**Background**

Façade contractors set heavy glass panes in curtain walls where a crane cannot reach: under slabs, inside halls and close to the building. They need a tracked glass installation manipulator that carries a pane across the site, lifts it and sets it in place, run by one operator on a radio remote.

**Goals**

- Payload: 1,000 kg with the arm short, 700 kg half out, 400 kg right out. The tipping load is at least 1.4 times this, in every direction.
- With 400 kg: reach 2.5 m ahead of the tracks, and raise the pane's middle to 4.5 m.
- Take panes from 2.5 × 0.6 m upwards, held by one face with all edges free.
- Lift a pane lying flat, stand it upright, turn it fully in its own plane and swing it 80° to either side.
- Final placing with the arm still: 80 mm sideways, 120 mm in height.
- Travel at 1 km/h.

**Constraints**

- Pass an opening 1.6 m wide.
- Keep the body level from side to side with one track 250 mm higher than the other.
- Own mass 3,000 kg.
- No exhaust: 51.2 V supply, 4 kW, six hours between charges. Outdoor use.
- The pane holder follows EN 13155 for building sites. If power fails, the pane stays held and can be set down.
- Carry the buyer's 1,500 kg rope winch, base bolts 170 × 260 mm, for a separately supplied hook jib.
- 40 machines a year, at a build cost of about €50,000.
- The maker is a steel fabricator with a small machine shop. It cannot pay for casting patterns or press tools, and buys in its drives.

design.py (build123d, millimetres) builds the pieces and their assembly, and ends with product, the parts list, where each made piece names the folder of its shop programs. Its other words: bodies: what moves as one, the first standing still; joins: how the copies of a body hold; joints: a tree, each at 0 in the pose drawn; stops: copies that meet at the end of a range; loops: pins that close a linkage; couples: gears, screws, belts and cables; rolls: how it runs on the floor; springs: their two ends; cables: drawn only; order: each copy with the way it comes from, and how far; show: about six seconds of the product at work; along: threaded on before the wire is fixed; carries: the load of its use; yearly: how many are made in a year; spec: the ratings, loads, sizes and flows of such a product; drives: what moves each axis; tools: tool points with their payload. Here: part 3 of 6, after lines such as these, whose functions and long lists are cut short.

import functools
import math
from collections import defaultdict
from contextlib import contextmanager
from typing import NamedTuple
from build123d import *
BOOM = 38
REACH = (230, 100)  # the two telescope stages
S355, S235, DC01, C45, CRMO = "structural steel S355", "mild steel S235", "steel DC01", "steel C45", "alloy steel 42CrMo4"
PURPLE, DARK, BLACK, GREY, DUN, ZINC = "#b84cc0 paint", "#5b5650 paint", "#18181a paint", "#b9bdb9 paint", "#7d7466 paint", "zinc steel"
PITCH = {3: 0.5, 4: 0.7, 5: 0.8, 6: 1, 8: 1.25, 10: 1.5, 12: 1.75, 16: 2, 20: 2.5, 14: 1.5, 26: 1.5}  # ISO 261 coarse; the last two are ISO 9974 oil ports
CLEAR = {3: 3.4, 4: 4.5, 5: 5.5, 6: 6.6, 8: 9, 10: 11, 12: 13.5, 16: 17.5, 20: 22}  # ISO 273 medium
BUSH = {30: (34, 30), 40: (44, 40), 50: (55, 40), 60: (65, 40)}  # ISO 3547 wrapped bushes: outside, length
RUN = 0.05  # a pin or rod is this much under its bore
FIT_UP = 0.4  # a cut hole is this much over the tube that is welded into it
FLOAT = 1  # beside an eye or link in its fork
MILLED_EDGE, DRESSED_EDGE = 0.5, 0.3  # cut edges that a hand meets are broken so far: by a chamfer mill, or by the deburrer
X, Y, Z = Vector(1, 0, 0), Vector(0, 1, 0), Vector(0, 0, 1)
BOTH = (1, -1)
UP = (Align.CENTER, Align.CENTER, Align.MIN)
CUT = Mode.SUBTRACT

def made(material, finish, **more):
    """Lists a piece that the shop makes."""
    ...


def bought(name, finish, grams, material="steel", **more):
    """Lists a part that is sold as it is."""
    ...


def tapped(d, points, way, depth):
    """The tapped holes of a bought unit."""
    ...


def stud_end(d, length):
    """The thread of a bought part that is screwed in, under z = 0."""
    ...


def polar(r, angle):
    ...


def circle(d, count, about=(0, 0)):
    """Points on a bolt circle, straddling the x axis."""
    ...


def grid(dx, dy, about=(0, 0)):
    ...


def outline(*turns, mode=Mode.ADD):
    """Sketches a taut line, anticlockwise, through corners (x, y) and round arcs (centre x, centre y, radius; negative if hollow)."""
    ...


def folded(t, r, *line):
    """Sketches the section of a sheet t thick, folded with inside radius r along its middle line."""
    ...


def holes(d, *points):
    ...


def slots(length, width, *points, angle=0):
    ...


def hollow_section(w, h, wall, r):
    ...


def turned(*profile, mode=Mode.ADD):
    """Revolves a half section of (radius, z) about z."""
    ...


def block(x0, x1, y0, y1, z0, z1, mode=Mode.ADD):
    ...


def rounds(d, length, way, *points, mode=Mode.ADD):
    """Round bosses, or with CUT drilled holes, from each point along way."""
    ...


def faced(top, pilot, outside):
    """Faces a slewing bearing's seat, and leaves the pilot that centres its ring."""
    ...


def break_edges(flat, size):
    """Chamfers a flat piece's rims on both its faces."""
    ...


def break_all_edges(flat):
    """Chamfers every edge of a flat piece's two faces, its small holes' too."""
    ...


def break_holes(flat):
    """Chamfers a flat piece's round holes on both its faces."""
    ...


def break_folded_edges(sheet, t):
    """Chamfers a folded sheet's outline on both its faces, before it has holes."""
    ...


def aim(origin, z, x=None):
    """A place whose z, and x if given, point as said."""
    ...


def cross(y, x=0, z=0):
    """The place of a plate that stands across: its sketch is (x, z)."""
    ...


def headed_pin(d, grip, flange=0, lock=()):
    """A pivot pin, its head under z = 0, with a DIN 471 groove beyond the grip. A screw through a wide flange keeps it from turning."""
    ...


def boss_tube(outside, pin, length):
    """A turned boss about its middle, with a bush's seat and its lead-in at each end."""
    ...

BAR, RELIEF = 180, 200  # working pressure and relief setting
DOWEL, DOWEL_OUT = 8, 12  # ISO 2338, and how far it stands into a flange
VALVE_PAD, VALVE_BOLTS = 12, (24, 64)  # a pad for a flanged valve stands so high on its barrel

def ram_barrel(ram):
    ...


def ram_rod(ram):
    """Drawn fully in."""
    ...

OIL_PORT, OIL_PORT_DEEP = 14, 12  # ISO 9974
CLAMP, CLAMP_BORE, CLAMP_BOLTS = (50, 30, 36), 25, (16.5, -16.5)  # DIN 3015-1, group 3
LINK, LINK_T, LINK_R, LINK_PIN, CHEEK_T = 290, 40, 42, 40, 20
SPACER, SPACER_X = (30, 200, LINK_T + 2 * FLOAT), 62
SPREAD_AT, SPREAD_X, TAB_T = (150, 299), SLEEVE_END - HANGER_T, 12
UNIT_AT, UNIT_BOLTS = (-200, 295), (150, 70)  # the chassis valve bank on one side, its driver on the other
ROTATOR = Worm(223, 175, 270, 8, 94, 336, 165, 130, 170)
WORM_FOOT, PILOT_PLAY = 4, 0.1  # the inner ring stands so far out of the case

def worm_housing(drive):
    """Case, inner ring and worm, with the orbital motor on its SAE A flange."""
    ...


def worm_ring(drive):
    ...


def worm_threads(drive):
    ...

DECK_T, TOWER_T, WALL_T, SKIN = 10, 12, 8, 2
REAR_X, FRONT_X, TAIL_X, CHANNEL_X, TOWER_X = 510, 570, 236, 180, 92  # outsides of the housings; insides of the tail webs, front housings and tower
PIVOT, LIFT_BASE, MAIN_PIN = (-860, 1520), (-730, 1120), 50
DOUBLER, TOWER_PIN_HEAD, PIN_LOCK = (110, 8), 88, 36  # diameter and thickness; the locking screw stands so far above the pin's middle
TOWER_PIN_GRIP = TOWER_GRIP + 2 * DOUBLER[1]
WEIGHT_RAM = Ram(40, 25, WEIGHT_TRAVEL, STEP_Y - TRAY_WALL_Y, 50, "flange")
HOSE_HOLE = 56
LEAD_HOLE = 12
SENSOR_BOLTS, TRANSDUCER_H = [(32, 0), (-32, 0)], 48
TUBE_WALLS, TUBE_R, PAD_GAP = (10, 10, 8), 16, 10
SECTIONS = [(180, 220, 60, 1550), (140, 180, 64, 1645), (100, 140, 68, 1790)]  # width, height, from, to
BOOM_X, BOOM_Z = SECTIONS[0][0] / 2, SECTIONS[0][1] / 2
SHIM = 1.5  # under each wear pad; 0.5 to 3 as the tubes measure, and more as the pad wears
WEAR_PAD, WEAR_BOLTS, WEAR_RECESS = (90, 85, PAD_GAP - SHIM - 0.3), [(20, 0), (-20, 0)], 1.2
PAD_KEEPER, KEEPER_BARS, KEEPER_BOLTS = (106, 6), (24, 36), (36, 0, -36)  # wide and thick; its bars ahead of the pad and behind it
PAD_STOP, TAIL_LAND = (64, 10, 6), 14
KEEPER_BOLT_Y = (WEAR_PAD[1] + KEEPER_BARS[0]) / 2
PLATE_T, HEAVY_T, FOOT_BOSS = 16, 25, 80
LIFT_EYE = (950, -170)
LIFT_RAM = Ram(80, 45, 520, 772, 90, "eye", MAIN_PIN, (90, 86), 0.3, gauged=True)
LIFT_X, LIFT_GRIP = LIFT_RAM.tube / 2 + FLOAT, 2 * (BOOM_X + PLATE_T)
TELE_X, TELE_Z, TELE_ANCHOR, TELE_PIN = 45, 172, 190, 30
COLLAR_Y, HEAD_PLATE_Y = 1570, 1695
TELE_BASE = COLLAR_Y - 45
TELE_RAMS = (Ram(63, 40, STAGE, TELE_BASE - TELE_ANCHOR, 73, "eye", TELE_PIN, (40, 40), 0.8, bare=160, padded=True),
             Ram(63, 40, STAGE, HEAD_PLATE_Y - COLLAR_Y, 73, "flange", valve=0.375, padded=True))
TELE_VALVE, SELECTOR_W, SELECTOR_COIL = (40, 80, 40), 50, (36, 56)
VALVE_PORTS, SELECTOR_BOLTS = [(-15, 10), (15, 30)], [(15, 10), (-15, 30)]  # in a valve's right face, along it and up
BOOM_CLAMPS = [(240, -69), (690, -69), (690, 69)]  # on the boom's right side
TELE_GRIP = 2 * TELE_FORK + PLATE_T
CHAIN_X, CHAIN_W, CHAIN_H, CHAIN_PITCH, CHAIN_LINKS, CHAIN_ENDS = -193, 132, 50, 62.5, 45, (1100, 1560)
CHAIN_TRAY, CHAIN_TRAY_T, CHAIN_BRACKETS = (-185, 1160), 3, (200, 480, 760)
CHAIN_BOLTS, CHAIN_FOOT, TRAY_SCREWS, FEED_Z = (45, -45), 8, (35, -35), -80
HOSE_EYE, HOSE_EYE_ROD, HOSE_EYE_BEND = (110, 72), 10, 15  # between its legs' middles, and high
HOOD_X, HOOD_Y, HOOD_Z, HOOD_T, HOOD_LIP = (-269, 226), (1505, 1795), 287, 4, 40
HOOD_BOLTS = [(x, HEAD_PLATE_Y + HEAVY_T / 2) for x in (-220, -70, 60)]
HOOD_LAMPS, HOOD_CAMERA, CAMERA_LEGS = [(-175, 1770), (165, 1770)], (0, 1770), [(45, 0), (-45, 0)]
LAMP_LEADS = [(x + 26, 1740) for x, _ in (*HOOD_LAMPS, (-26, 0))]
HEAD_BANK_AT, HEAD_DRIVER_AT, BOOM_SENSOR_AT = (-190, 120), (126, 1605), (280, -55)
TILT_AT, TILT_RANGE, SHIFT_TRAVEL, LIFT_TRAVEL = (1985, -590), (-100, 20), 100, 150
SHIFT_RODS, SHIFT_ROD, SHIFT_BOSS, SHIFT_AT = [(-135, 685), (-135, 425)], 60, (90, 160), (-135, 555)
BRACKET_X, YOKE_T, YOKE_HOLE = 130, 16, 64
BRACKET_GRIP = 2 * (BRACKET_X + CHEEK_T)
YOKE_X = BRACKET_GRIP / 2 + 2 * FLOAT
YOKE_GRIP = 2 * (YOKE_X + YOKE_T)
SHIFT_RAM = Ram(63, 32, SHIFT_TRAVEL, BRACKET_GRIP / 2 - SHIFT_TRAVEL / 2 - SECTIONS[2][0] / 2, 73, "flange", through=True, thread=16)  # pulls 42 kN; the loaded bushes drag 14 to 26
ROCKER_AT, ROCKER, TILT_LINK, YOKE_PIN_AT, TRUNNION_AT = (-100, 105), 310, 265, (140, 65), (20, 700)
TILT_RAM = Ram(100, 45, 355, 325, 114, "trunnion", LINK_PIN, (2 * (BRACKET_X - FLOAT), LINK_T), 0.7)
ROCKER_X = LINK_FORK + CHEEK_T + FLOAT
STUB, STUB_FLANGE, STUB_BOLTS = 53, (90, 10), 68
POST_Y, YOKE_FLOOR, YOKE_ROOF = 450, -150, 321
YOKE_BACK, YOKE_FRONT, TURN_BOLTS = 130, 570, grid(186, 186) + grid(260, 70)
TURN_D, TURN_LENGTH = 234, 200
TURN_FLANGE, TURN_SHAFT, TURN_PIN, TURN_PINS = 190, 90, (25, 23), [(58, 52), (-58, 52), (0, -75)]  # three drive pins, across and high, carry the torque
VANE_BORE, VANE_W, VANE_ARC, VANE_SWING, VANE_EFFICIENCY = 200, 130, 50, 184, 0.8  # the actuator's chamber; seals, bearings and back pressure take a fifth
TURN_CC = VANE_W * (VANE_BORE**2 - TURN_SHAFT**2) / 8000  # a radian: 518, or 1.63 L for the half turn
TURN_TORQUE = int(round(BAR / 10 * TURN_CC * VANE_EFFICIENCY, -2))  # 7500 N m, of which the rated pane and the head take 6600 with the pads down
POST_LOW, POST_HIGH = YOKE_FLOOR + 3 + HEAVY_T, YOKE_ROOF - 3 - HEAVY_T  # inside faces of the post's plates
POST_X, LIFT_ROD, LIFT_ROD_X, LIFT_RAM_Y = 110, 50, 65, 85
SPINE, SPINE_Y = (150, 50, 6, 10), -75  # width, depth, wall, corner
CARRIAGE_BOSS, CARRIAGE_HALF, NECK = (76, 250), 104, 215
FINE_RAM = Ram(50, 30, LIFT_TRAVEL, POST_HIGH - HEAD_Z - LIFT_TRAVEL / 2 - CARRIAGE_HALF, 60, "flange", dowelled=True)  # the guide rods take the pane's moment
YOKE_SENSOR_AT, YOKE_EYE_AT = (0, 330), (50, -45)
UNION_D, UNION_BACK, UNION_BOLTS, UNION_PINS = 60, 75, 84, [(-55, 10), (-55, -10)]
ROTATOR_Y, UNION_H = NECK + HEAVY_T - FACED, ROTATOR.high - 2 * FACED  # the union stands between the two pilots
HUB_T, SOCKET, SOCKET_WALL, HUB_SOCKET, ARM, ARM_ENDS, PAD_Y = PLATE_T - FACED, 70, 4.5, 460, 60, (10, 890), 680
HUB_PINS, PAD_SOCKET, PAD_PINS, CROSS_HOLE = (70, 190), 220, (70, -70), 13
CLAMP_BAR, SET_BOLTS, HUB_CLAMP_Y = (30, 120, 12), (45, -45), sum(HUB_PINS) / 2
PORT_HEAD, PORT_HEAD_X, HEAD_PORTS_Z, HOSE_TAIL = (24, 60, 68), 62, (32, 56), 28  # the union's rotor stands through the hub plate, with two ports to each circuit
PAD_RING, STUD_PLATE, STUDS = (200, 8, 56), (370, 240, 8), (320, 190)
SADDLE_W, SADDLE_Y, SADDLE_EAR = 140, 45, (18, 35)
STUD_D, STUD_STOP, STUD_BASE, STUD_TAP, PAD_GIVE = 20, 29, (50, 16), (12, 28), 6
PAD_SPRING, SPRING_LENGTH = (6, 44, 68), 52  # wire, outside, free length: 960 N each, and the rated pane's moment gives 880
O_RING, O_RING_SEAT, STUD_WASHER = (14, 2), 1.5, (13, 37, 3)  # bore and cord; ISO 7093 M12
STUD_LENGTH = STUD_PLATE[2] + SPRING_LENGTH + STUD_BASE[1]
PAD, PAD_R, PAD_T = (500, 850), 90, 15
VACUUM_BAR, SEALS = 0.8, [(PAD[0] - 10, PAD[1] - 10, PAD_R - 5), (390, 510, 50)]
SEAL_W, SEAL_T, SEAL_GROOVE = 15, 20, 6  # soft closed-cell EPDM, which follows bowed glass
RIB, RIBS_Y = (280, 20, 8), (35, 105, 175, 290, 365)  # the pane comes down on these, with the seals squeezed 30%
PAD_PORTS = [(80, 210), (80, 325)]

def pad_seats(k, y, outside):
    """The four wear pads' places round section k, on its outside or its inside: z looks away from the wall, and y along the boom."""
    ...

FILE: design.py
def tail_seats(k):
    return pad_seats(k, SECTIONS[k][2] + TAIL_LAND + WEAR_PAD[1] / 2, True)


def mouth_seats(k):
    return pad_seats(k, SECTIONS[k][3] - FLOAT - KEEPER_BARS[0] - WEAR_PAD[1] / 2, False)


def boom_tube(k):
    w, h, start, end = SECTIONS[k]
    with BuildPart() as tube:
        with BuildSketch(Plane(cross(end))):
            hollow_section(w, h, TUBE_WALLS[k], TUBE_R)
        extrude(amount=end - start)
        chamfer(tube.faces().filter_by(Plane.XZ).edges(), DRESSED_EDGE)
        for seat in tail_seats(k) * (k > 0):
            rounds(8, TUBE_WALLS[k], -Plane(seat).z_dir, *((seat * Pos(p)).position for p in WEAR_BOLTS), mode=CUT)
        for seat in mouth_seats(k) * (k < 2):
            rounds(CLEAR[8], TUBE_WALLS[k], -Plane(seat).z_dir, *((seat * Pos(x, KEEPER_BOLT_Y)).position for x in KEEPER_BOLTS), mode=CUT)
        if k == 0:
            rounds(6, TUBE_WALLS[k], X, *((-BOOM_X, BOOM_SENSOR_AT[0] + y, BOOM_SENSOR_AT[1]) for y, _ in SENSOR_BOLTS), mode=CUT)
            rounds(6, TUBE_WALLS[k], -X, *((BOOM_X, y, z + dz) for y, z in BOOM_CLAMPS for dz in CLAMP_BOLTS), mode=CUT)
    return tube.part


@made(S355, PURPLE)
def make_base_boom_tube():
    return boom_tube(0)


@made(S355, BLACK)
def make_middle_boom_tube():
    return boom_tube(1)


@made(S355, BLACK)
def make_tip_boom_tube():
    return boom_tube(2)


@made("PA6", "natural plastic")
def make_tail_wear_pad():
    with BuildPart() as pad:
        Box(*WEAR_PAD, align=UP)
        with Locations(*((*p, WEAR_PAD[2]) for p in WEAR_BOLTS)):
            CounterSinkHole(CLEAR[8] / 2, 1.12 * 8 + WEAR_RECESS, counter_sink_angle=90)
    return pad.part


@made("PA6", "natural plastic")
def make_mouth_wear_pad():
    with BuildPart() as pad:
        Box(*WEAR_PAD, align=UP)
    return pad.part


@made(S355, BLACK)
def make_mouth_pad_keeper():
    """Frames a pad and its shim, slides into the mouth with them, and is bolted to the tube. It takes the pad's drag, 14 kN each way, along the whole of its edge."""
    (wide, thick), (ahead, behind) = PAD_KEEPER, KEEPER_BARS
    with BuildPart() as keeper:
        with BuildSketch():
            with Locations((0, (ahead - behind) / 2)):
                RectangleRounded(wide, behind + WEAR_PAD[1] + ahead, 6)
            Rectangle(WEAR_PAD[0] + FIT_UP, WEAR_PAD[1] + FIT_UP, mode=CUT)
            holes(8, *((x, KEEPER_BOLT_Y) for x in KEEPER_BOLTS))
        extrude(amount=thick)
    return keeper.part


@made(S355, BLACK)
def make_tail_pad_stop():  # takes the drag of an upper or lower tail pad off its screws
    with BuildPart() as bar:
        Box(*PAD_STOP, align=UP)
    return bar.part


@made("stainless steel 304", "steel")
def make_wear_pad_shim():
    with BuildPart() as shim:
        with BuildSketch():
            RectangleRounded(*WEAR_PAD[:2], 2)
            holes(8.4, *WEAR_BOLTS)
        extrude(amount=SHIM)
    return shim.part


@made(S355, PURPLE)
def make_boom_end_plate():
    with BuildPart() as plate:
        with BuildSketch():
            RectangleRounded(*SECTIONS[0][:2], 8)
            holes(30, (0, -70))  # drain
        extrude(amount=PLATE_T)
    return plate.part


@made(S355, PURPLE)
def make_boom_foot_ear():
    face = SECTIONS[0][2] - PLATE_T
    with BuildPart() as ear:
        with BuildSketch():
            outline((face, 8 - BOOM_Z), (face, BOOM_Z - 8), (0, 0, 68))
            holes(FOOT_BOSS + FIT_UP, (0, 0))
            Rectangle(FOOT_BOSS, 50, align=(Align.MIN, Align.CENTER), mode=CUT)
        extrude(amount=HEAVY_T / 2, both=True)
    return ear.part


@made(S355, PURPLE)
def make_boom_foot_boss():
    return boss_tube(FOOT_BOSS, MAIN_PIN, 2 * (TOWER_X - FLOAT))


@made(CRMO, "steel")
def make_tower_pin():
    return headed_pin(MAIN_PIN, TOWER_PIN_GRIP, TOWER_PIN_HEAD, (0, -PIN_LOCK))


@made(CRMO, "steel")
def make_lift_rod_pin():
    return headed_pin(MAIN_PIN, LIFT_GRIP)


@made(S355, PURPLE)
def make_lift_cheek():
    with BuildPart() as cheek:
        with BuildSketch():
            outline((*LIFT_EYE, 46), (LIFT_EYE[0] + 190, -60, 20), (LIFT_EYE[0] + 190, 40, 20), (LIFT_EYE[0] - 130, 40, 20), (LIFT_EYE[0] - 130, -60, 20))
            holes(MAIN_PIN, LIFT_EYE)
            holes(30, (LIFT_EYE[0] - 70, -10), (LIFT_EYE[0] + 130, -10))  # for plug welds
        extrude(amount=PLATE_T / 2, both=True)
        break_all_edges(cheek)
    return cheek.part


@made(S355, PURPLE)
def make_boom_mouth_band():
    w, h = SECTIONS[0][:2]
    with BuildPart() as band:
        with BuildSketch():
            outline((w / 2 + 10, -h / 2 - 18, 12), (w / 2 + 10, h / 2 - 2, 12), (-w / 2 - 10, h / 2 - 2, 12), (-w / 2 - 10, -h / 2 - 18, 12))
            RectangleRounded(w + FIT_UP, h + FIT_UP, TUBE_R, mode=CUT)
        extrude(amount=PLATE_T)
    return band.part


@made(S355, PURPLE)
def make_anchor_ear():
    with BuildPart() as ear:
        with BuildSketch():
            outline((TELE_ANCHOR - 90, BOOM_Z), (TELE_ANCHOR + 34, BOOM_Z), (TELE_ANCHOR, TELE_Z, 32), (TELE_ANCHOR - 60, TELE_Z + 22, 16))
            holes(TELE_PIN, (TELE_ANCHOR, TELE_Z))
        extrude(amount=PLATE_T / 2, both=True)
    return ear.part


@made(S355, PURPLE)
def make_anchor_web():
    with BuildPart() as web:
        with BuildSketch():
            Rectangle(2 * TELE_X - PLATE_T, 90)
        extrude(amount=WALL_T / 2, both=True)
    return web.part


@made(CRMO, "steel")
def make_telescope_pin():
    return headed_pin(TELE_PIN, TELE_GRIP)


@made(S355, PURPLE)
def make_middle_collar():
    w, h = SECTIONS[1][:2]
    with BuildPart() as collar:
        with BuildSketch():
            outline((w / 2 + 16, -h / 2 - 18, 12), (w / 2 + 16, TELE_Z + 42, 12), (-w / 2 - 16, TELE_Z + 42, 12), (-w / 2 - 16, -h / 2 - 18, 12))
            RectangleRounded(w + FIT_UP, h + FIT_UP, TUBE_R, mode=CUT)
            holes(TELE_RAMS[1].rod + 4, (-TELE_X, TELE_Z))
            holes(CLEAR[10], *((x - TELE_X, z + TELE_Z) for x, z in TELE_RAMS[1].bolts))
        extrude(amount=HEAVY_T / 2, both=True)
        break_edges(collar, DRESSED_EDGE)
    return collar.part


@made(S355, PURPLE)
def make_collar_ear():
    with BuildPart() as ear:
        with BuildSketch():
            outline((COLLAR_Y, TELE_Z - 45), (COLLAR_Y, TELE_Z + 45), (TELE_BASE, TELE_Z, 30))
            holes(TELE_PIN, (TELE_BASE, TELE_Z))
        extrude(amount=PLATE_T / 2, both=True)
    return ear.part


@made(S355, DARK)
def make_boom_head_plate():
    w, h = SECTIONS[2][:2]
    with BuildPart() as plate:
        with BuildSketch():
            outline((-68, -h / 2 - 12, 12), (68, -h / 2 - 12, 12), (85, HOOD_Z), (HOOD_X[0] + 16, HOOD_Z), (HOOD_X[0] + 28, HEAD_BANK_AT[1] - 85, 12), (-110, HEAD_BANK_AT[1] - 97))
            RectangleRounded(w + FIT_UP, h + FIT_UP, TUBE_R, mode=CUT)
            holes(CLEAR[12], (-TELE_X, TELE_Z))
            holes(CLEAR[6], *grid(*UNIT_BOLTS[::-1], HEAD_BANK_AT))
            slots(110, 36, (HEAD_BANK_AT[0] + 20, HOOD_Z - 42), (0, HOOD_Z - 42))  # hoses and leads
        extrude(amount=HEAVY_T / 2, both=True)
        break_edges(plate, DRESSED_EDGE)
        rounds(8, 16, -Y, *((x, HOOD_Z, 0) for x, _ in HOOD_BOLTS), mode=CUT)
    return plate.part


@LIFT_RAM.listed("barrel")
def make_lift_cylinder_barrel():
    return ram_barrel(LIFT_RAM)


@LIFT_RAM.listed("rod")
def make_lift_cylinder_rod():
    return ram_rod(LIFT_RAM)


@WEIGHT_RAM.listed("barrel")
def make_counterweight_cylinder_barrel():
    return ram_barrel(WEIGHT_RAM)


@WEIGHT_RAM.listed("rod")
def make_counterweight_cylinder_rod():
    return ram_rod(WEIGHT_RAM)


@TELE_RAMS[0].listed("barrel")
def make_first_stage_cylinder_barrel():
    return ram_barrel(TELE_RAMS[0])


@TELE_RAMS[0].listed("rod")
def make_first_stage_cylinder_rod():
    return ram_rod(TELE_RAMS[0])


@TELE_RAMS[1].listed("barrel")
def make_second_stage_cylinder_barrel():
    return ram_barrel(TELE_RAMS[1])


@TELE_RAMS[1].listed("rod")
def make_second_stage_cylinder_rod():
    return ram_rod(TELE_RAMS[1])


def valve_face(spots, x):
    return [(x, y, z) for y, z in spots]


@bought("double load-holding valve, pilot ratio 4.5, flanged on its cylinder with NBR seals, 25 L/min, 210 bar", "aluminium", 650, "aluminium",
        threads=tapped(OIL_PORT, valve_face(VALVE_PORTS, TELE_VALVE[0] / 2), -X, OIL_PORT_DEEP) + tapped(6, valve_face(SELECTOR_BOLTS, TELE_VALVE[0] / 2), -X, 12))
def make_telescope_valve():
    wide, long, high = TELE_VALVE
    with BuildPart() as valve:
        Box(*TELE_VALVE, align=UP)
        with BuildSketch(Plane(cross(0, 0, high / 2))):
            RegularPolygon(12, 6)  # its two cartridges
        extrude(amount=long / 2 + 14, both=True)
        rounds(CLEAR[6], high, Z, *grid(*VALVE_BOLTS), mode=CUT)
        rounds(OIL_PORT, OIL_PORT_DEEP, -X, *valve_face(VALVE_PORTS, wide / 2), mode=CUT)
        rounds(6, 12, -X, *valve_face(SELECTOR_BOLTS, wide / 2), mode=CUT)
    return valve.part


@bought("6/2 solenoid selector valve, flanged with NBR seals, 24 V 0.8 A, with manual override, 25 L/min, 210 bar", "aluminium", 1100, "aluminium",
        threads=tapped(OIL_PORT, valve_face(VALVE_PORTS, SELECTOR_W), -X, OIL_PORT_DEEP))
def make_stage_selector():
    """Passes the telescope's two lines to the first stage's valve, on which it lies, or, with its coil on, out of its rear face to the second stage's."""
    _, long, high = TELE_VALVE
    with BuildPart() as selector:
        block(0, SELECTOR_W, -long / 2, long / 2, 0, high)
        rounds(*SELECTOR_COIL, Y, (SELECTOR_W / 2, long / 2, high / 2))
        rounds(18, 20, -Y, *((SELECTOR_W - 15, -long / 2, z) for _, z in VALVE_PORTS))  # the jumper hoses' ferrules
        rounds(OIL_PORT, OIL_PORT_DEEP, -X, *valve_face(VALVE_PORTS, SELECTOR_W), mode=CUT)
        rounds(CLEAR[6], SELECTOR_W, X, *valve_face(SELECTOR_BOLTS, 0), mode=CUT)
    return selector.part

@made(DC01, DUN)
def make_chain_tray():
    leg = CHAIN_W / 2 + 2 + CHAIN_TRAY_T / 2
    with BuildPart() as tray:
        with BuildSketch(Plane(cross(CHAIN_TRAY[1]))):
            folded(CHAIN_TRAY_T, 2.5, (-leg, 32), (-leg, CHAIN_TRAY_T / 2), (leg, CHAIN_TRAY_T / 2), (leg, 32))
        extrude(amount=CHAIN_TRAY[1] - CHAIN_TRAY[0])
        break_folded_edges(tray, CHAIN_TRAY_T)
        rounds(CLEAR[6], CHAIN_TRAY_T, Z, *((x, CHAIN_ENDS[0]) for x in CHAIN_BOLTS), *((x, y) for x in TRAY_SCREWS for y in CHAIN_BRACKETS), mode=CUT)
    return tray.part


@made(S235, PURPLE)
def make_hose_eye():
    (span, high), r = HOSE_EYE, HOSE_EYE_ROD / 2
    with BuildPart() as eye:
        with BuildLine():
            FilletPolyline((-span / 2, 0), (-span / 2, r - high), (span / 2, r - high), (span / 2, 0), radius=HOSE_EYE_BEND + r)
        with BuildSketch(Plane(cross(0, -span / 2))):
            Circle(r)
        sweep()
    return eye.part


@made(S355, PURPLE)
def make_chain_tray_bracket():
    with BuildPart() as bracket:
        with BuildSketch():
            outline((-BOOM_X, -50), (-BOOM_X, 0), (CHAIN_X - 72, 0), (CHAIN_X - 60, FEED_Z - 16, 12), (CHAIN_X + 60, FEED_Z - 16, 12))
            slots(124, 36, (CHAIN_X, FEED_Z))  # carries the lines to the chain
        extrude(amount=TAB_T / 2, both=True)
        rounds(6, 16, -Y, *((CHAIN_X + x, 0) for x in TRAY_SCREWS), mode=CUT)
    return bracket.part


CHAIN_LOW, CHAIN_HIGH, CHAIN_TOP_END = CHAIN_TRAY_T + CHAIN_FOOT + CHAIN_H / 2, HOOD_Z - CHAIN_H / 2, CHAIN_ENDS[1] + sum(REACH)
CHAIN = f"cable chain {CHAIN_W} x {CHAIN_H}, {CHAIN_PITCH} pitch, {CHAIN_LINKS} links, with end brackets"
CHAIN_R = (CHAIN_HIGH - CHAIN_LOW) / 2
CHAIN_BEND = (CHAIN_ENDS[0] + CHAIN_TOP_END + math.pi * CHAIN_R - CHAIN_LINKS * CHAIN_PITCH) / 2


@bought(CHAIN, ZINC, 300, threads=tapped(6, [(x, 0) for x in CHAIN_BOLTS], Z, CHAIN_FOOT))
def make_cable_chain_fixed_end():
    with BuildPart() as end:
        with BuildSketch():
            RectangleRounded(CHAIN_W - 6, 40, 4)
            holes(6, *((x, 0) for x in CHAIN_BOLTS))
        extrude(amount=CHAIN_FOOT)
    return end.part


@bought(CHAIN, "#8c8474 plastic", 7000, "PA6-GF30", threads=tapped(6, [(x, CHAIN_TOP_END, HOOD_Z) for x in CHAIN_BOLTS], -Z, 12))
def make_cable_chain():
    with BuildLine(Plane.YZ) as path:
        Line((CHAIN_ENDS[0], CHAIN_LOW), (CHAIN_BEND, CHAIN_LOW))
        ThreePointArc((CHAIN_BEND, CHAIN_LOW), (CHAIN_BEND - CHAIN_R, CHAIN_LOW + CHAIN_R), (CHAIN_BEND, CHAIN_HIGH))
        Line((CHAIN_BEND, CHAIN_HIGH), (CHAIN_TOP_END, CHAIN_HIGH))
    pins = [path.wire() @ (k / CHAIN_LINKS) for k in range(CHAIN_LINKS + 1)]

    def link(inset):
        with BuildPart() as one:
            with BuildSketch(Plane.YZ.offset(CHAIN_W / 2 - inset), Plane.YZ.offset(8 + inset - CHAIN_W / 2)):
                RectangleRounded(CHAIN_H - 1 - inset, CHAIN_PITCH + 26, 16)
            extrude(amount=-8)
            with GridLocations(0, CHAIN_H - 7, 1, 2):
                Box(CHAIN_W - 10, 5, 20)  # cross bars
        return one.part

    links = link(0), link(3)
    with BuildPart() as chain:
        add([aim((a + b) / 2, b - a, X) * links[k % 2] for k, (a, b) in enumerate(zip(pins, pins[1:]))])
        block(5 - CHAIN_W / 2, CHAIN_W / 2 - 5, CHAIN_TOP_END - 12, CHAIN_TOP_END + 12, HOOD_Z - 14, HOOD_Z)
        rounds(6, 12, -Z, *((x, CHAIN_TOP_END, HOOD_Z) for x in CHAIN_BOLTS), mode=CUT)
    return chain.part


@made(DC01, "#9a8f7c paint")
def make_head_hood():
    left, right, top = HOOD_X[0] + HOOD_T / 2, HOOD_X[1] - HOOD_T / 2, HOOD_Z + HOOD_T / 2
    with BuildPart() as hood:
        with BuildSketch(Plane(cross(HOOD_Y[1]))):
            folded(HOOD_T, HOOD_T, (left, top - HOOD_LIP), (left, top), (right, top), (right, top - HOOD_LIP))
        extrude(amount=HOOD_Y[1] - HOOD_Y[0])
        break_folded_edges(hood, HOOD_T)
        rounds(CLEAR[8], HOOD_T, Z, *((*p, HOOD_Z) for p in HOOD_BOLTS + HOOD_LAMPS + [(x, HOOD_CAMERA[1]) for x, _ in CAMERA_LEGS]), mode=CUT)
        rounds(CLEAR[6], HOOD_T, Z, *((*p, HOOD_Z) for p in grid(*UNIT_BOLTS, HEAD_DRIVER_AT) + [(CHAIN_X + x, CHAIN_ENDS[1]) for x in CHAIN_BOLTS]), mode=CUT)
        rounds(LEAD_HOLE, HOOD_T, Z, *((*p, HOOD_Z) for p in LAMP_LEADS), mode=CUT)
    return hood.part


@bought("LED work lamp 24 V 18 W", "black plastic", 450, "aluminium", threads=tapped(8, [(0, 0, 0)], Z, 16))
def make_work_lamp():
    with BuildPart() as lamp:
        with Locations(Pos(0, 26, 62) * Rot(-BOOM, 0, 0)):
            Box(120, 46, 70)
        fillet(lamp.edges(), 7)
        with Locations(Pos(0, 26, 62) * Rot(-BOOM, 0, 0) * Pos(0, -23, 0)):
            with GridLocations(14, 0, 7, 1):
                Box(6, 14, 50, mode=CUT)  # cooling fins
        block(-14, 14, -12, 22, 0, 48)
        rounds(8, 16, Z, (0, 0), mode=CUT)
    return lamp.part


@bought("LED flood lamp with camera, 24 V 40 W", DUN, 1300, "aluminium", threads=tapped(8, CAMERA_LEGS, Z, 16))
def make_flood_lamp():
    head = Pos(0, 62, 92) * Rot(-BOOM, 0, 0)
    with BuildPart() as lamp:
        with Locations(head):
            Box(160, 70, 104)
        fillet(lamp.edges(), 10)
        with Locations(head * Pos(0, -35, 0)):
            Box(124, 16, 72, mode=CUT)
            Box(70, 24, 40)
        for x, _ in CAMERA_LEGS:
            with BuildSketch(Plane.YZ.offset(x)):
                outline((-12, 0), (14, 0), (56, 70, 12))
            extrude(amount=8, both=True)
        rounds(16, 18, Z, *CAMERA_LEGS)
        rounds(8, 16, Z, *CAMERA_LEGS, mode=CUT)
    return lamp.part


# ---------------------------------------------------------------- Side shift and tilt
@made(S355, PURPLE)
def make_boom_tip_cheek():
    rear = HEAD_PLATE_Y + HEAVY_T - TILT_AT[0]
    with BuildPart() as cheek:
        with BuildSketch():
            outline((rear, -TILT_AT[1] + 50), (rear, -TILT_AT[1] - 75), (*SHIFT_RODS[1], 60), (*SHIFT_RODS[0], 60))
            holes(SHIFT_BOSS[0] + FIT_UP, *SHIFT_RODS)
            holes(40, SHIFT_AT)
        extrude(amount=CHEEK_T / 2, both=True)
        break_edges(cheek, DRESSED_EDGE)
    return cheek.part


@made(S355, PURPLE)
def make_shift_boss():
    return boss_tube(SHIFT_BOSS[0], SHIFT_ROD, SHIFT_BOSS[1])


@made(S355, PURPLE)
def make_shift_tab():
    with BuildPart() as tab:
        with BuildSketch():
            Circle(32)
            holes(CLEAR[SHIFT_RAM.thread], (0, 0))
        extrude(amount=TAB_T)
    return tab.part


@made(CRMO, "chrome")
def make_shift_guide_rod():
    return headed_pin(SHIFT_ROD, BRACKET_GRIP)


@made(S355, PURPLE)
def make_head_bracket_plate():
    with BuildPart() as plate:
        with BuildSketch():
            outline((0, 0, 58), (*TRUNNION_AT, 58), (*SHIFT_RODS[0], 56), (*SHIFT_RODS[1], 56), (*ROCKER_AT, 50))
            holes(FOOT_BOSS + FIT_UP, (0, 0))
            holes(SHIFT_ROD, *SHIFT_RODS)
            holes(LINK_PIN, ROCKER_AT, TRUNNION_AT)
            holes(8, *circle(STUB_BOLTS, 4, TRUNNION_AT))
            holes(SHIFT_RAM.rod + 4, SHIFT_AT)
            holes(10, *((SHIFT_AT[0] + y, SHIFT_AT[1] + z) for y, z in SHIFT_RAM.bolts))
            slots(330, 90, (-12, 420), angle=90)  # lightening
        extrude(amount=CHEEK_T / 2, both=True)
        break_edges(plate, MILLED_EDGE)
        break_holes(plate)
    return plate.part


@made(S355, PURPLE)
def make_head_bracket_web():
    with BuildPart() as web:
        with BuildSketch():
            Rectangle(2 * BRACKET_X, 170)
            holes(HOSE_HOLE, (70, 0), (-70, 0))
        extrude(amount=WALL_T / 2, both=True)
    return web.part


@made(S355, PURPLE)
def make_tilt_boss():
    return boss_tube(FOOT_BOSS, MAIN_PIN, 2 * (YOKE_X - FLOAT))


@made(CRMO, "steel")
def make_tilt_pin():
    return headed_pin(MAIN_PIN, YOKE_GRIP)


@made(S355, PURPLE)
def make_rocker_plate():
    with BuildPart() as plate:
        with BuildSketch():
            outline((0, 0, 48), (ROCKER, 0, 38))
            holes(66 + FIT_UP, (0, 0))
            holes(LINK_PIN, (ROCKER, 0))
        extrude(amount=CHEEK_T / 2, both=True)
        break_edges(plate, DRESSED_EDGE)
    return plate.part


@made(S355, PURPLE)
def make_rocker_boss():
    return boss_tube(66, LINK_PIN, 2 * (BRACKET_X - FLOAT))


@made(CRMO, "steel")
def make_rocker_pin():
    return headed_pin(LINK_PIN, BRACKET_GRIP)


@made(CRMO, "steel")
def make_knee_pin():
    return headed_pin(LINK_PIN, 2 * ROCKER_X + CHEEK_T)


@made(S355, PURPLE)
def make_tilt_link_plate():
    with BuildPart() as plate:
        with BuildSketch():
            outline((0, 0, 38), (TILT_LINK, 0, 38))
            holes(BUSH[LINK_PIN][0], (0, 0), (TILT_LINK, 0))
        extrude(amount=CHEEK_T / 2, both=True)
        break_edges(plate, DRESSED_EDGE)
    return plate.part


@made(S355, PURPLE)
def make_tilt_link_spacer():
    with BuildPart() as bar:
        Box(30, 50, SPACER[2])
    return bar.part


@made(CRMO, "steel")
def make_stub_pin():
    """Carries the tilt cylinder's trunnion, or the post's upper end."""
    r, (flange, thick) = (LINK_PIN - RUN) / 2, STUB_FLANGE
    with BuildPart() as pin:
        turned((0, -thick), (flange / 2 - 1, -thick), (flange / 2, 1 - thick), (flange / 2, 0), (r, 0), (r, STUB - 1.5), (r - 1.5, STUB), (0, STUB))
        rounds(CLEAR[8], thick, -Z, *circle(STUB_BOLTS, 4), mode=CUT)
    return pin.part


@SHIFT_RAM.listed("barrel")
def make_shift_cylinder_barrel():
    return ram_barrel(SHIFT_RAM)


@SHIFT_RAM.listed("rod")
def make_shift_cylinder_rod():
    return ram_rod(SHIFT_RAM)


@TILT_RAM.listed("barrel")
def make_tilt_cylinder_barrel():
    return ram_barrel(TILT_RAM)


@TILT_RAM.listed("rod")
def make_tilt_cylinder_rod():
    return ram_rod(TILT_RAM)


# ---------------------------------------------------------------- Yoke, post and carriage
@made(S355, PURPLE)
def make_yoke_side_plate():
    top, throat = YOKE_ROOF + HEAVY_T, POST_Y - 125
    with BuildPart() as plate:
        with BuildSketch():
            outline((0, 0, 55), (YOKE_BACK - 10, -120), (YOKE_BACK + 20, -220, 30), (300, -250), (YOKE_FRONT, -195), (YOKE_FRONT, YOKE_FLOOR + 8), (throat + 25, YOKE_FLOOR + 33, -25),
                    (throat + 15, top - 60, -15), (POST_Y + 80, top - 45), (POST_Y + 80, top + 8), (215, top + 8), (YOKE_BACK - 10, 250), (YOKE_BACK - 30, 130))
            holes(MAIN_PIN, (0, 0))
            holes(YOKE_HOLE, (225, 190), (225, 65), (225, -60))
        extrude(amount=YOKE_T / 2, both=True)
        break_edges(plate, MILLED_EDGE)
        break_holes(plate)
    return plate.part


@made(S355, PURPLE)
def make_yoke_cross_plate():
    with BuildPart() as plate:
        with BuildSketch():
            Rectangle(2 * YOKE_X, 132)
            holes(36, (-95, 26), (0, 26), (95, 26))
        extrude(amount=TAB_T / 2, both=True)
        break_edges(plate, DRESSED_EDGE)
    return plate.part


@made(S355, PURPLE)
def make_yoke_floor_plate():
    with BuildPart() as plate:
        with BuildSketch():
            outline((-YOKE_X, YOKE_BACK + TAB_T), (YOKE_X, YOKE_BACK + TAB_T), (YOKE_X, YOKE_FRONT), (-YOKE_X, YOKE_FRONT))
            holes(TURN_FLANGE + 4, (0, POST_Y))
            holes(16, *((x, POST_Y + y) for x, y in TURN_BOLTS))
            holes(80, (88, 240), (-88, 240))  # hoses
        extrude(amount=HEAVY_T)
        break_all_edges(plate)
    return plate.part


@made(S355, PURPLE)
def make_yoke_roof_plate():
    with BuildPart() as plate:
        with BuildSketch():
            outline((-YOKE_X, 270), (YOKE_X, 270), (YOKE_X, POST_Y + 70), (-YOKE_X, POST_Y + 70))
            holes(LINK_PIN, (0, POST_Y))
            holes(8, *circle(STUB_BOLTS, 4, (0, POST_Y)))
            holes(6, *((x, YOKE_SENSOR_AT[1]) for x, _ in SENSOR_BOLTS))
        extrude(amount=HEAVY_T)
        break_edges(plate, DRESSED_EDGE)
    return plate.part


@made(S355, PURPLE)
def make_yoke_rib():
    front = POST_Y - 135
    with BuildPart() as rib:
        with BuildSketch():
            outline((*YOKE_PIN_AT, 42), (200, YOKE_FLOOR), (front, YOKE_FLOOR), (front, YOKE_ROOF), (255, YOKE_ROOF), (240, 160))
            holes(LINK_PIN, YOKE_PIN_AT)
            holes(60, (245, 65), (250, -60))
        extrude(amount=LINK_T / 2, both=True)
    return rib.part


# Built to order, like the cylinders. A vane's seals pass a little oil: the controller holds the angle by the encoder, and with no power a flat pane that is swung aside
# sinks slowly until it hangs under the post. An upright pane puts no torque on it.
TURN_ACTUATOR = (f"single-vane hydraulic rotary actuator, bore {VANE_BORE}, vane {VANE_W} wide, {TURN_CC:.0f} cm3 a radian, 180 degrees, {TURN_TORQUE} N m at {BAR} bar, "
                 "output flange with three drive pins, load-holding valve and encoder")
TURN_FACE = POST_LOW - YOKE_FLOOR  # the output flange, over the housing's face


def vane_sector(inside, outside, wide, arc, mode=Mode.ADD):
    """A part of a ring in the middle of the actuator's length, spread evenly about +y."""
    low, high = (-(TURN_LENGTH + s * wide) / 2 for s in BOTH)
    section = Wire.make_polygon([(*polar(d / 2, 90 - arc / 2), z) for d, z in ((inside, low), (outside, low), (outside, high), (inside, high))])
    revolve(Face(section), Axis.Z, arc, mode=mode)


@bought(TURN_ACTUATOR, BLACK, 47000)
def make_turn_actuator_housing():
    with BuildPart() as housing:
        with BuildSketch():
            outline(*((x, y, 17) for x, y in sorted(TURN_BOLTS, key=lambda p: math.atan2(p[1], p[0]))))
            holes(CLEAR[16], *TURN_BOLTS)
        extrude(amount=-20)
        turned((0, -TURN_LENGTH), (TURN_D / 2 - 6, -TURN_LENGTH), (TURN_D / 2, 6 - TURN_LENGTH), (TURN_D / 2, -20), (0, -20))
        block(-60, 60, -155, -85, -165, -70)  # valve block
        rounds(26, 150, X, (-75, -130, -95), (-75, -130, -140))
        vane_sector(TURN_SHAFT - 2, VANE_BORE, VANE_W, VANE_SWING + VANE_ARC, CUT)  # what is left of the ring is the fixed shoe
        rounds(TURN_SHAFT + 0.1, TURN_LENGTH, -Z, (0, 0), mode=CUT)
    return housing.part


@bought(TURN_ACTUATOR, "steel", 19000)
def make_turn_actuator_shaft():
    """Hollow, for the screw that draws the post's foot onto its flange."""
    (pin, high), flange, r = TURN_PIN, TURN_FLANGE / 2, TURN_SHAFT / 2
    with BuildPart() as shaft:
        turned((14, -TURN_LENGTH), (r, -TURN_LENGTH), (r, 0.1), (flange, 0.1), (flange, TURN_FACE), (CLEAR[16] / 2, TURN_FACE), (CLEAR[16] / 2, 0), (14, 0))
        vane_sector(TURN_SHAFT - 2, VANE_BORE - 0.1, VANE_W - 0.2, VANE_ARC)
        rounds(pin - RUN, high, Z, *((*p, TURN_FACE) for p in TURN_PINS))
        chamfer(shaft.edges().group_by(Axis.Z)[-1], 1)
    return shaft.part


def post_outline(*nose):
    right = [(SPINE[0] / 2 - SPINE[3], SPINE_Y - 15, 12), (POST_X - 12, -40, 12), (POST_X - 12, 33, 12)]
    outline(*right, *nose, *((-x, y, r) for x, y, r in right[::-1]))
    holes(LIFT_ROD, (LIFT_ROD_X, 0), (-LIFT_ROD_X, 0))
    holes(CLEAR[6], (45, SPINE_Y), (-45, SPINE_Y))  # jig holes, which also drain the spine


@made(S355, PURPLE)
def make_post_foot_plate():
    with BuildPart() as plate:
        with BuildSketch():
            post_outline((60, 54, 26), (0, LIFT_RAM_Y + 1, -35), (-60, 54, 26))  # the fine lift cylinder dips into the hollow
            holes(TURN_PIN[0], *TURN_PINS)
            holes(16, (0, 0))
        extrude(amount=HEAVY_T)
    return plate.part


@made(S355, PURPLE)
def make_post_head_plate():
    with BuildPart() as plate:
        with BuildSketch():
            post_outline((0, LIFT_RAM_Y, 30))
            holes(BUSH[LINK_PIN][0], (0, 0))
            holes(CLEAR[6], (34, 62), (-34, 62))  # jig holes
        extrude(amount=HEAVY_T)
        with Locations((0, LIFT_RAM_Y, HEAVY_T)):
            CounterSinkHole(CLEAR[12] / 2, 1.12 * 12 + 0.5, counter_sink_angle=90)
        for s in BOTH:
            rounds(10, POST_X - LIFT_ROD_X, X * -s, (s * POST_X, 0, HEAVY_T / 2), mode=CUT)
    return plate.part


@made(S355, PURPLE)
def make_post_spine():
    with BuildPart() as tube:
        with BuildSketch():
            hollow_section(*SPINE)
        extrude(amount=POST_HIGH - POST_LOW)
    return tube.part


@made("hardened shaft steel", "chrome")
def make_lift_guide_rod():
    with BuildPart() as rod:
        Cylinder((LIFT_ROD - RUN) / 2, POST_HIGH - POST_LOW + 2 * HEAVY_T)
        chamfer(rod.edges().filter_by(GeomType.CIRCLE), 1.5)
    return rod.part


@made(S355, PURPLE)
def make_carriage_boss():
    return boss_tube(CARRIAGE_BOSS[0], LIFT_ROD, CARRIAGE_BOSS[1])


def carriage_outline():
    outline((-LIFT_ROD_X, 3, 50), (LIFT_ROD_X, 3, 50), (POST_X, NECK), (-POST_X, NECK))
    holes(CARRIAGE_BOSS[0] + FIT_UP, (LIFT_ROD_X, 0), (-LIFT_ROD_X, 0))


@made(S355, PURPLE)
def make_carriage_top_plate():
    with BuildPart() as plate:
        with BuildSketch():
            carriage_outline()
            holes(FINE_RAM.rod + 4, (0, LIFT_RAM_Y))
            holes(CLEAR[10], *((x, LIFT_RAM_Y + y) for x, y in FINE_RAM.bolts))
            holes(DOWEL, *((x, LIFT_RAM_Y + y) for x, y in FINE_RAM.dowels))
        extrude(amount=PLATE_T)
    return plate.part


@made(S355, PURPLE)
def make_carriage_bottom_plate():
    with BuildPart() as plate:
        with BuildSketch():
            carriage_outline()
            with Locations((0, LIFT_RAM_Y + 22)):
                RectangleRounded(92, 136, 10, mode=CUT)  # the cylinder goes in here
        extrude(amount=PLATE_T)
    return plate.part


@made(S355, PURPLE)
def make_carriage_web():
    with BuildPart() as web:
        with BuildSketch():
            Rectangle(NECK - 50, 2 * CARRIAGE_HALF)
            holes(80, (20, 0))
        extrude(amount=WALL_T / 2, both=True)
    return web.part


@made(S355, PURPLE)
def make_rotator_flange():
    with BuildPart() as flange:
        with BuildSketch():
            RectangleRounded(2 * POST_X + 8, 2 * (CARRIAGE_HALF + PLATE_T) + 10, 12)
            holes(16, *circle(ROTATOR.inner_bolts, ROTATOR.count))
            holes(UNION_D + 1, (0, 0))
            holes(6, *circle(UNION_BOLTS, 4))
        extrude(amount=HEAVY_T)
        faced(HEAVY_T, ROTATOR.bore - PILOT_PLAY, 2 * ROTATOR.case)
    return flange.part


@FINE_RAM.listed("barrel")
def make_fine_lift_cylinder_barrel():
    return ram_barrel(FINE_RAM)


@FINE_RAM.listed("rod")
def make_fine_lift_cylinder_rod():
    return ram_rod(FINE_RAM)


ROTATOR_UNIT = "enclosed worm gearbox slewing drive, 223 raceway, 65:1, self-locking, 2980 N m, with orbital hydraulic motor and absolute encoder"


@bought(ROTATOR_UNIT, "#2c2a28 paint", 35000)
def make_rotator_housing():
    return worm_housing(ROTATOR)


@bought(ROTATOR_UNIT, BLACK, 21000, threads=worm_threads(ROTATOR))
def make_rotator_ring():
    return worm_ring(ROTATOR)


UNION = "rotary union for vacuum, 2 passages of 8 mm, flange mounted, each with two M12 outlets in the rotor's head"
HEAD_PORTS = {e: [(PORT_HEAD_X, e * PORT_HEAD[1] / 2, UNION_H + z) for z in HEAD_PORTS_Z] for e in BOTH}


@bought(UNION, "aluminium", 650, "aluminium")
def make_vacuum_union_body():
    with BuildPart() as body:
        turned((0, -UNION_BACK), (UNION_D / 2, -UNION_BACK), (UNION_D / 2, 0), (50, 0), (50, 8), (20.05, 8), (20.05, 5 - UNION_BACK), (0, 5 - UNION_BACK))
        rounds(CLEAR[6], 8, Z, *circle(UNION_BOLTS, 4), mode=CUT)
    return body.part


@bought(UNION, "steel", 2500, "stainless steel 304", threads=tapped(6, [(*p, UNION_H) for p in UNION_PINS], -Z, 12) + [t for e in BOTH for t in tapped(12, HEAD_PORTS[e], Y * -e, 14)])
def make_vacuum_union_rotor():
    with BuildPart() as rotor:
        rounds(40, UNION_H + UNION_BACK - 5.1, -Z, (0, 0, UNION_H))
        with BuildSketch(Plane.XY.offset(UNION_H)):
            RectangleRounded(140, 42, 10)
        extrude(amount=-16)
        with Locations((PORT_HEAD_X, 0, UNION_H - 4)):
            Box(*PORT_HEAD[:2], PORT_HEAD[2] + 4, align=UP)
        rounds(6, 12, -Z, *((*p, UNION_H) for p in UNION_PINS), mode=CUT)
        for e in BOTH:
            rounds(12, 14, Y * -e, *HEAD_PORTS[e], mode=CUT)
    return rotor.part


@bought("hose tail M12 with captive NBR seal and ferrule, for 8 mm vacuum hose", "brass", 25, "brass", threads=stud_end(12, 10))
def make_hose_tail():
    with BuildPart() as tail:
        turned((0, -10), (6, -10), (6, 0), (7, 0), (7, HOSE_TAIL), (0, HOSE_TAIL))
        with BuildSketch():
            RegularPolygon(8, 6, major_radius=False)
        extrude(amount=6)
        Hole(3.5)
    return tail.part


# ---------------------------------------------------------------- Pad beam and suction pads
@made(S355, PURPLE)
def make_hub_plate():
    with BuildPart() as plate:
        with BuildSketch():
            Circle(ROTATOR.outer_bolts / 2 + 24)
            holes(CLEAR[16], *circle(ROTATOR.outer_bolts, ROTATOR.count))
            with Locations((PORT_HEAD_X, 0)):
                RectangleRounded(PORT_HEAD[0] + 4, PORT_HEAD[1] + 4, 3, mode=CUT)
            holes(CLEAR[6], *UNION_PINS, (80, 45), (80, -45))  # the last two are jig holes
        extrude(amount=PLATE_T)
        faced(PLATE_T, ROTATOR.raceway, ROTATOR.case)
        chamfer(plate.edges().filter_by(GeomType.CIRCLE).group_by(SortBy.RADIUS)[-1], DRESSED_EDGE)
    return plate.part


def cross_drilled_tube(size, wall, r, ends, pins, set_bolts=()):
    with BuildPart() as tube:
        with BuildSketch(Plane(cross(ends[1]))):
            hollow_section(size, size, wall, r)
        extrude(amount=ends[1] - ends[0])
        chamfer(tube.faces().filter_by(Plane.XZ).edges(), DRESSED_EDGE)
        rounds(CROSS_HOLE, size, X, *((-size / 2, y, 0) for y in pins), mode=CUT)
        for y in set_bolts:
            rounds(CLEAR[12], wall, -Z, (0, y, size / 2), mode=CUT)
    return tube.part


@made(S355, PURPLE)
def make_hub_socket():
    return cross_drilled_tube(SOCKET, SOCKET_WALL, 8, (-HUB_SOCKET / 2, HUB_SOCKET / 2), [s * y for s in BOTH for y in HUB_PINS], [s * HUB_CLAMP_Y + y for s in BOTH for y in SET_BOLTS])


@made(S355, PURPLE)
def make_pad_arm():
    return cross_drilled_tube(ARM, 5, 10, ARM_ENDS, [*HUB_PINS, *(PAD_Y + y for y in PAD_PINS)])


@made(S355, PURPLE)
def make_pad_socket():
    return cross_drilled_tube(SOCKET, SOCKET_WALL, 8, (-PAD_SOCKET / 2, PAD_SOCKET / 2), PAD_PINS, SET_BOLTS)


@made(S355, PURPLE)
def make_clamp_bar():
    with BuildPart() as bar:
        Box(*CLAMP_BAR, align=UP)
        with Locations(*((0, y) for y in SET_BOLTS)):
            Hole(6)
    return bar.part


@made(S355, "#34343a paint")
def make_pad_saddle():
    """Stands inside the ring, and is welded to the stud plate and to three sides of the socket."""
    (wide, deep), notch = SADDLE_EAR, (SOCKET + FIT_UP) / 2
    right = [(notch, 0), (notch, -deep), (notch + wide, -deep), (SADDLE_W / 2, PAD_RING[2])]
    with BuildPart() as saddle:
        with BuildSketch():
            outline(*right, *((-x, z) for x, z in right[::-1]))
        extrude(amount=WALL_T / 2, both=True)
    return saddle.part


@made(S235, "#a8a49c paint")
def make_pad_ring():
    outside, wall, high = PAD_RING
    with BuildPart() as ring:
        Cylinder(outside / 2, high, align=UP)
        Hole(outside / 2 - wall)
    return ring.part


@made(S355, "#34343a paint")
def make_stud_plate():
    with BuildPart() as plate:
        with BuildSketch():
            RectangleRounded(*STUD_PLATE[:2], 20)
            holes(60, (0, 0))
            holes(STUD_D + 1, *grid(*STUDS))
        extrude(amount=STUD_PLATE[2])
        break_edges(plate, DRESSED_EDGE)
    return plate.part


@made(C45, ZINC)
def make_pad_stud():
    """Stands on the pad's back at z = 0, sealed by an O-ring. It slides in the stud plate, and its shoulder stops the pad's give."""
    (base, high), (tap, deep), r, stop, seat = STUD_BASE, STUD_TAP, STUD_D / 2, STUD_STOP / 2, O_RING[0] / 2 + O_RING[1]
    shoulder, end = high + SPRING_LENGTH - PAD_GIVE, STUD_LENGTH
    with BuildPart() as stud:
        turned((0, deep), (tap / 2, deep), (tap / 2, O_RING_SEAT), (seat, O_RING_SEAT), (seat, 0), (base / 2 - 1, 0), (base / 2, 1), (base / 2, high), (stop, high),
               (stop, shoulder), (r, shoulder), (r, end - 1), (r - 1, end), (tap / 2, end), (tap / 2, end - deep), (0, end - deep))
    return stud.part


@functools.cache
def make_stud_seal():
    with BuildPart() as ring:
        Torus(sum(O_RING) / 2, O_RING[1] / 2)
    return ring.part


@bought("large or penny washer ISO7093 M12, 37 x 3, zinc steel", ZINC, 22, S235)
def make_stud_washer():
    bore, outside, thick = STUD_WASHER
    with BuildPart() as washer:
        Cylinder(outside / 2, thick, align=UP)
        Hole(bore / 2)
    return washer.part


@bought(f"shoulder screw ISO 7379 12 x {SOCKET}, M10", ZINC, 85, threads=[{"male": True, "d": 10, "pitch": PITCH[10], "from": [0, 0, -SOCKET], "to": [0, 0, -SOCKET - 16]}])
def make_arm_cross_bolt():
    with BuildPart() as screw:
        turned((0, -SOCKET - 16), (5, -SOCKET - 16), (5, -SOCKET), (6, -SOCKET), (6, 0), (9, 0), (9, 8), (8, 9), (0, 9))
        with BuildSketch(Plane.XY.offset(9)):
            RegularPolygon(3, 6, major_radius=False)
        extrude(amount=-4.5, mode=CUT)
    return screw.part


@made("spring steel", ZINC)
def make_pad_spring():
    wire, outside, _ = PAD_SPRING
    with BuildPart() as spring:
        Cylinder(outside / 2, SPRING_LENGTH, align=UP)
        Hole(outside / 2 - wire)
    return spring.part


def seal_ring(w, h, r):
    RectangleRounded(w, h, r)
    RectangleRounded(w - 2 * SEAL_W, h - 2 * SEAL_W, r - SEAL_W, mode=CUT)


@made("aluminium 6061-T6", "#2a2a32 paint")
def make_suction_pad_plate():
    with BuildPart() as plate:
        with BuildSketch():
            RectangleRounded(*PAD, PAD_R)
            holes(12, *PAD_PORTS)
        extrude(amount=PAD_T)
        break_edges(plate, MILLED_EDGE)
        for seal in SEALS:
            with BuildSketch(Plane.XY.offset(PAD_T)):
                seal_ring(*seal)
            extrude(amount=-SEAL_GROOVE, mode=CUT)
        with Locations(*((*p, PAD_T) for p in grid(*STUDS))):
            CounterSinkHole(CLEAR[12] / 2, 1.12 * 12 + 0.5, counter_sink_angle=90)
    return plate.part


@made("foam", "black foam")
def make_outer_pad_seal():
    with BuildPart() as seal:
        with BuildSketch():
            seal_ring(*SEALS[0])
        extrude(amount=SEAL_T)
    return seal.part


@made("foam", "black foam")
def make_inner_pad_seal():
    with BuildPart() as seal:
        with BuildSketch():
            seal_ring(*SEALS[1])
        extrude(amount=SEAL_T)
    return seal.part


@made("rubber EPDM", "black rubber")
def make_pad_rib():  # of 60 Shore A: bears the pane, and carries it by friction
    with BuildPart() as rib:
        with BuildSketch():
            SlotOverall(*RIB[:2])
        extrude(amount=RIB[2])
    return rib.part


@bought("vacuum hose fitting with filter, M12, 10 mm hose", "chrome", 90, "brass", threads=stud_end(12, 12))
def make_pad_fitting():
    with BuildPart() as fitting:
        turned((3.5, -12), (6, -12), (6, 0), (19, 0), (19, 22), (9, 26), (9, 42), (3.5, 42))
        with BuildSketch(Plane.XY.offset(26)):
            RegularPolygon(12, 6)
            holes(7, (0, 0))
        extrude(amount=8)
    return fitting.part


# ================================================================ Putting it together
bodies, joins, joints, stops, loops, couples, springs, drives, cables = defaultdict(list), [], [], [], [], [], [], [], []
order = []
bench = [order]
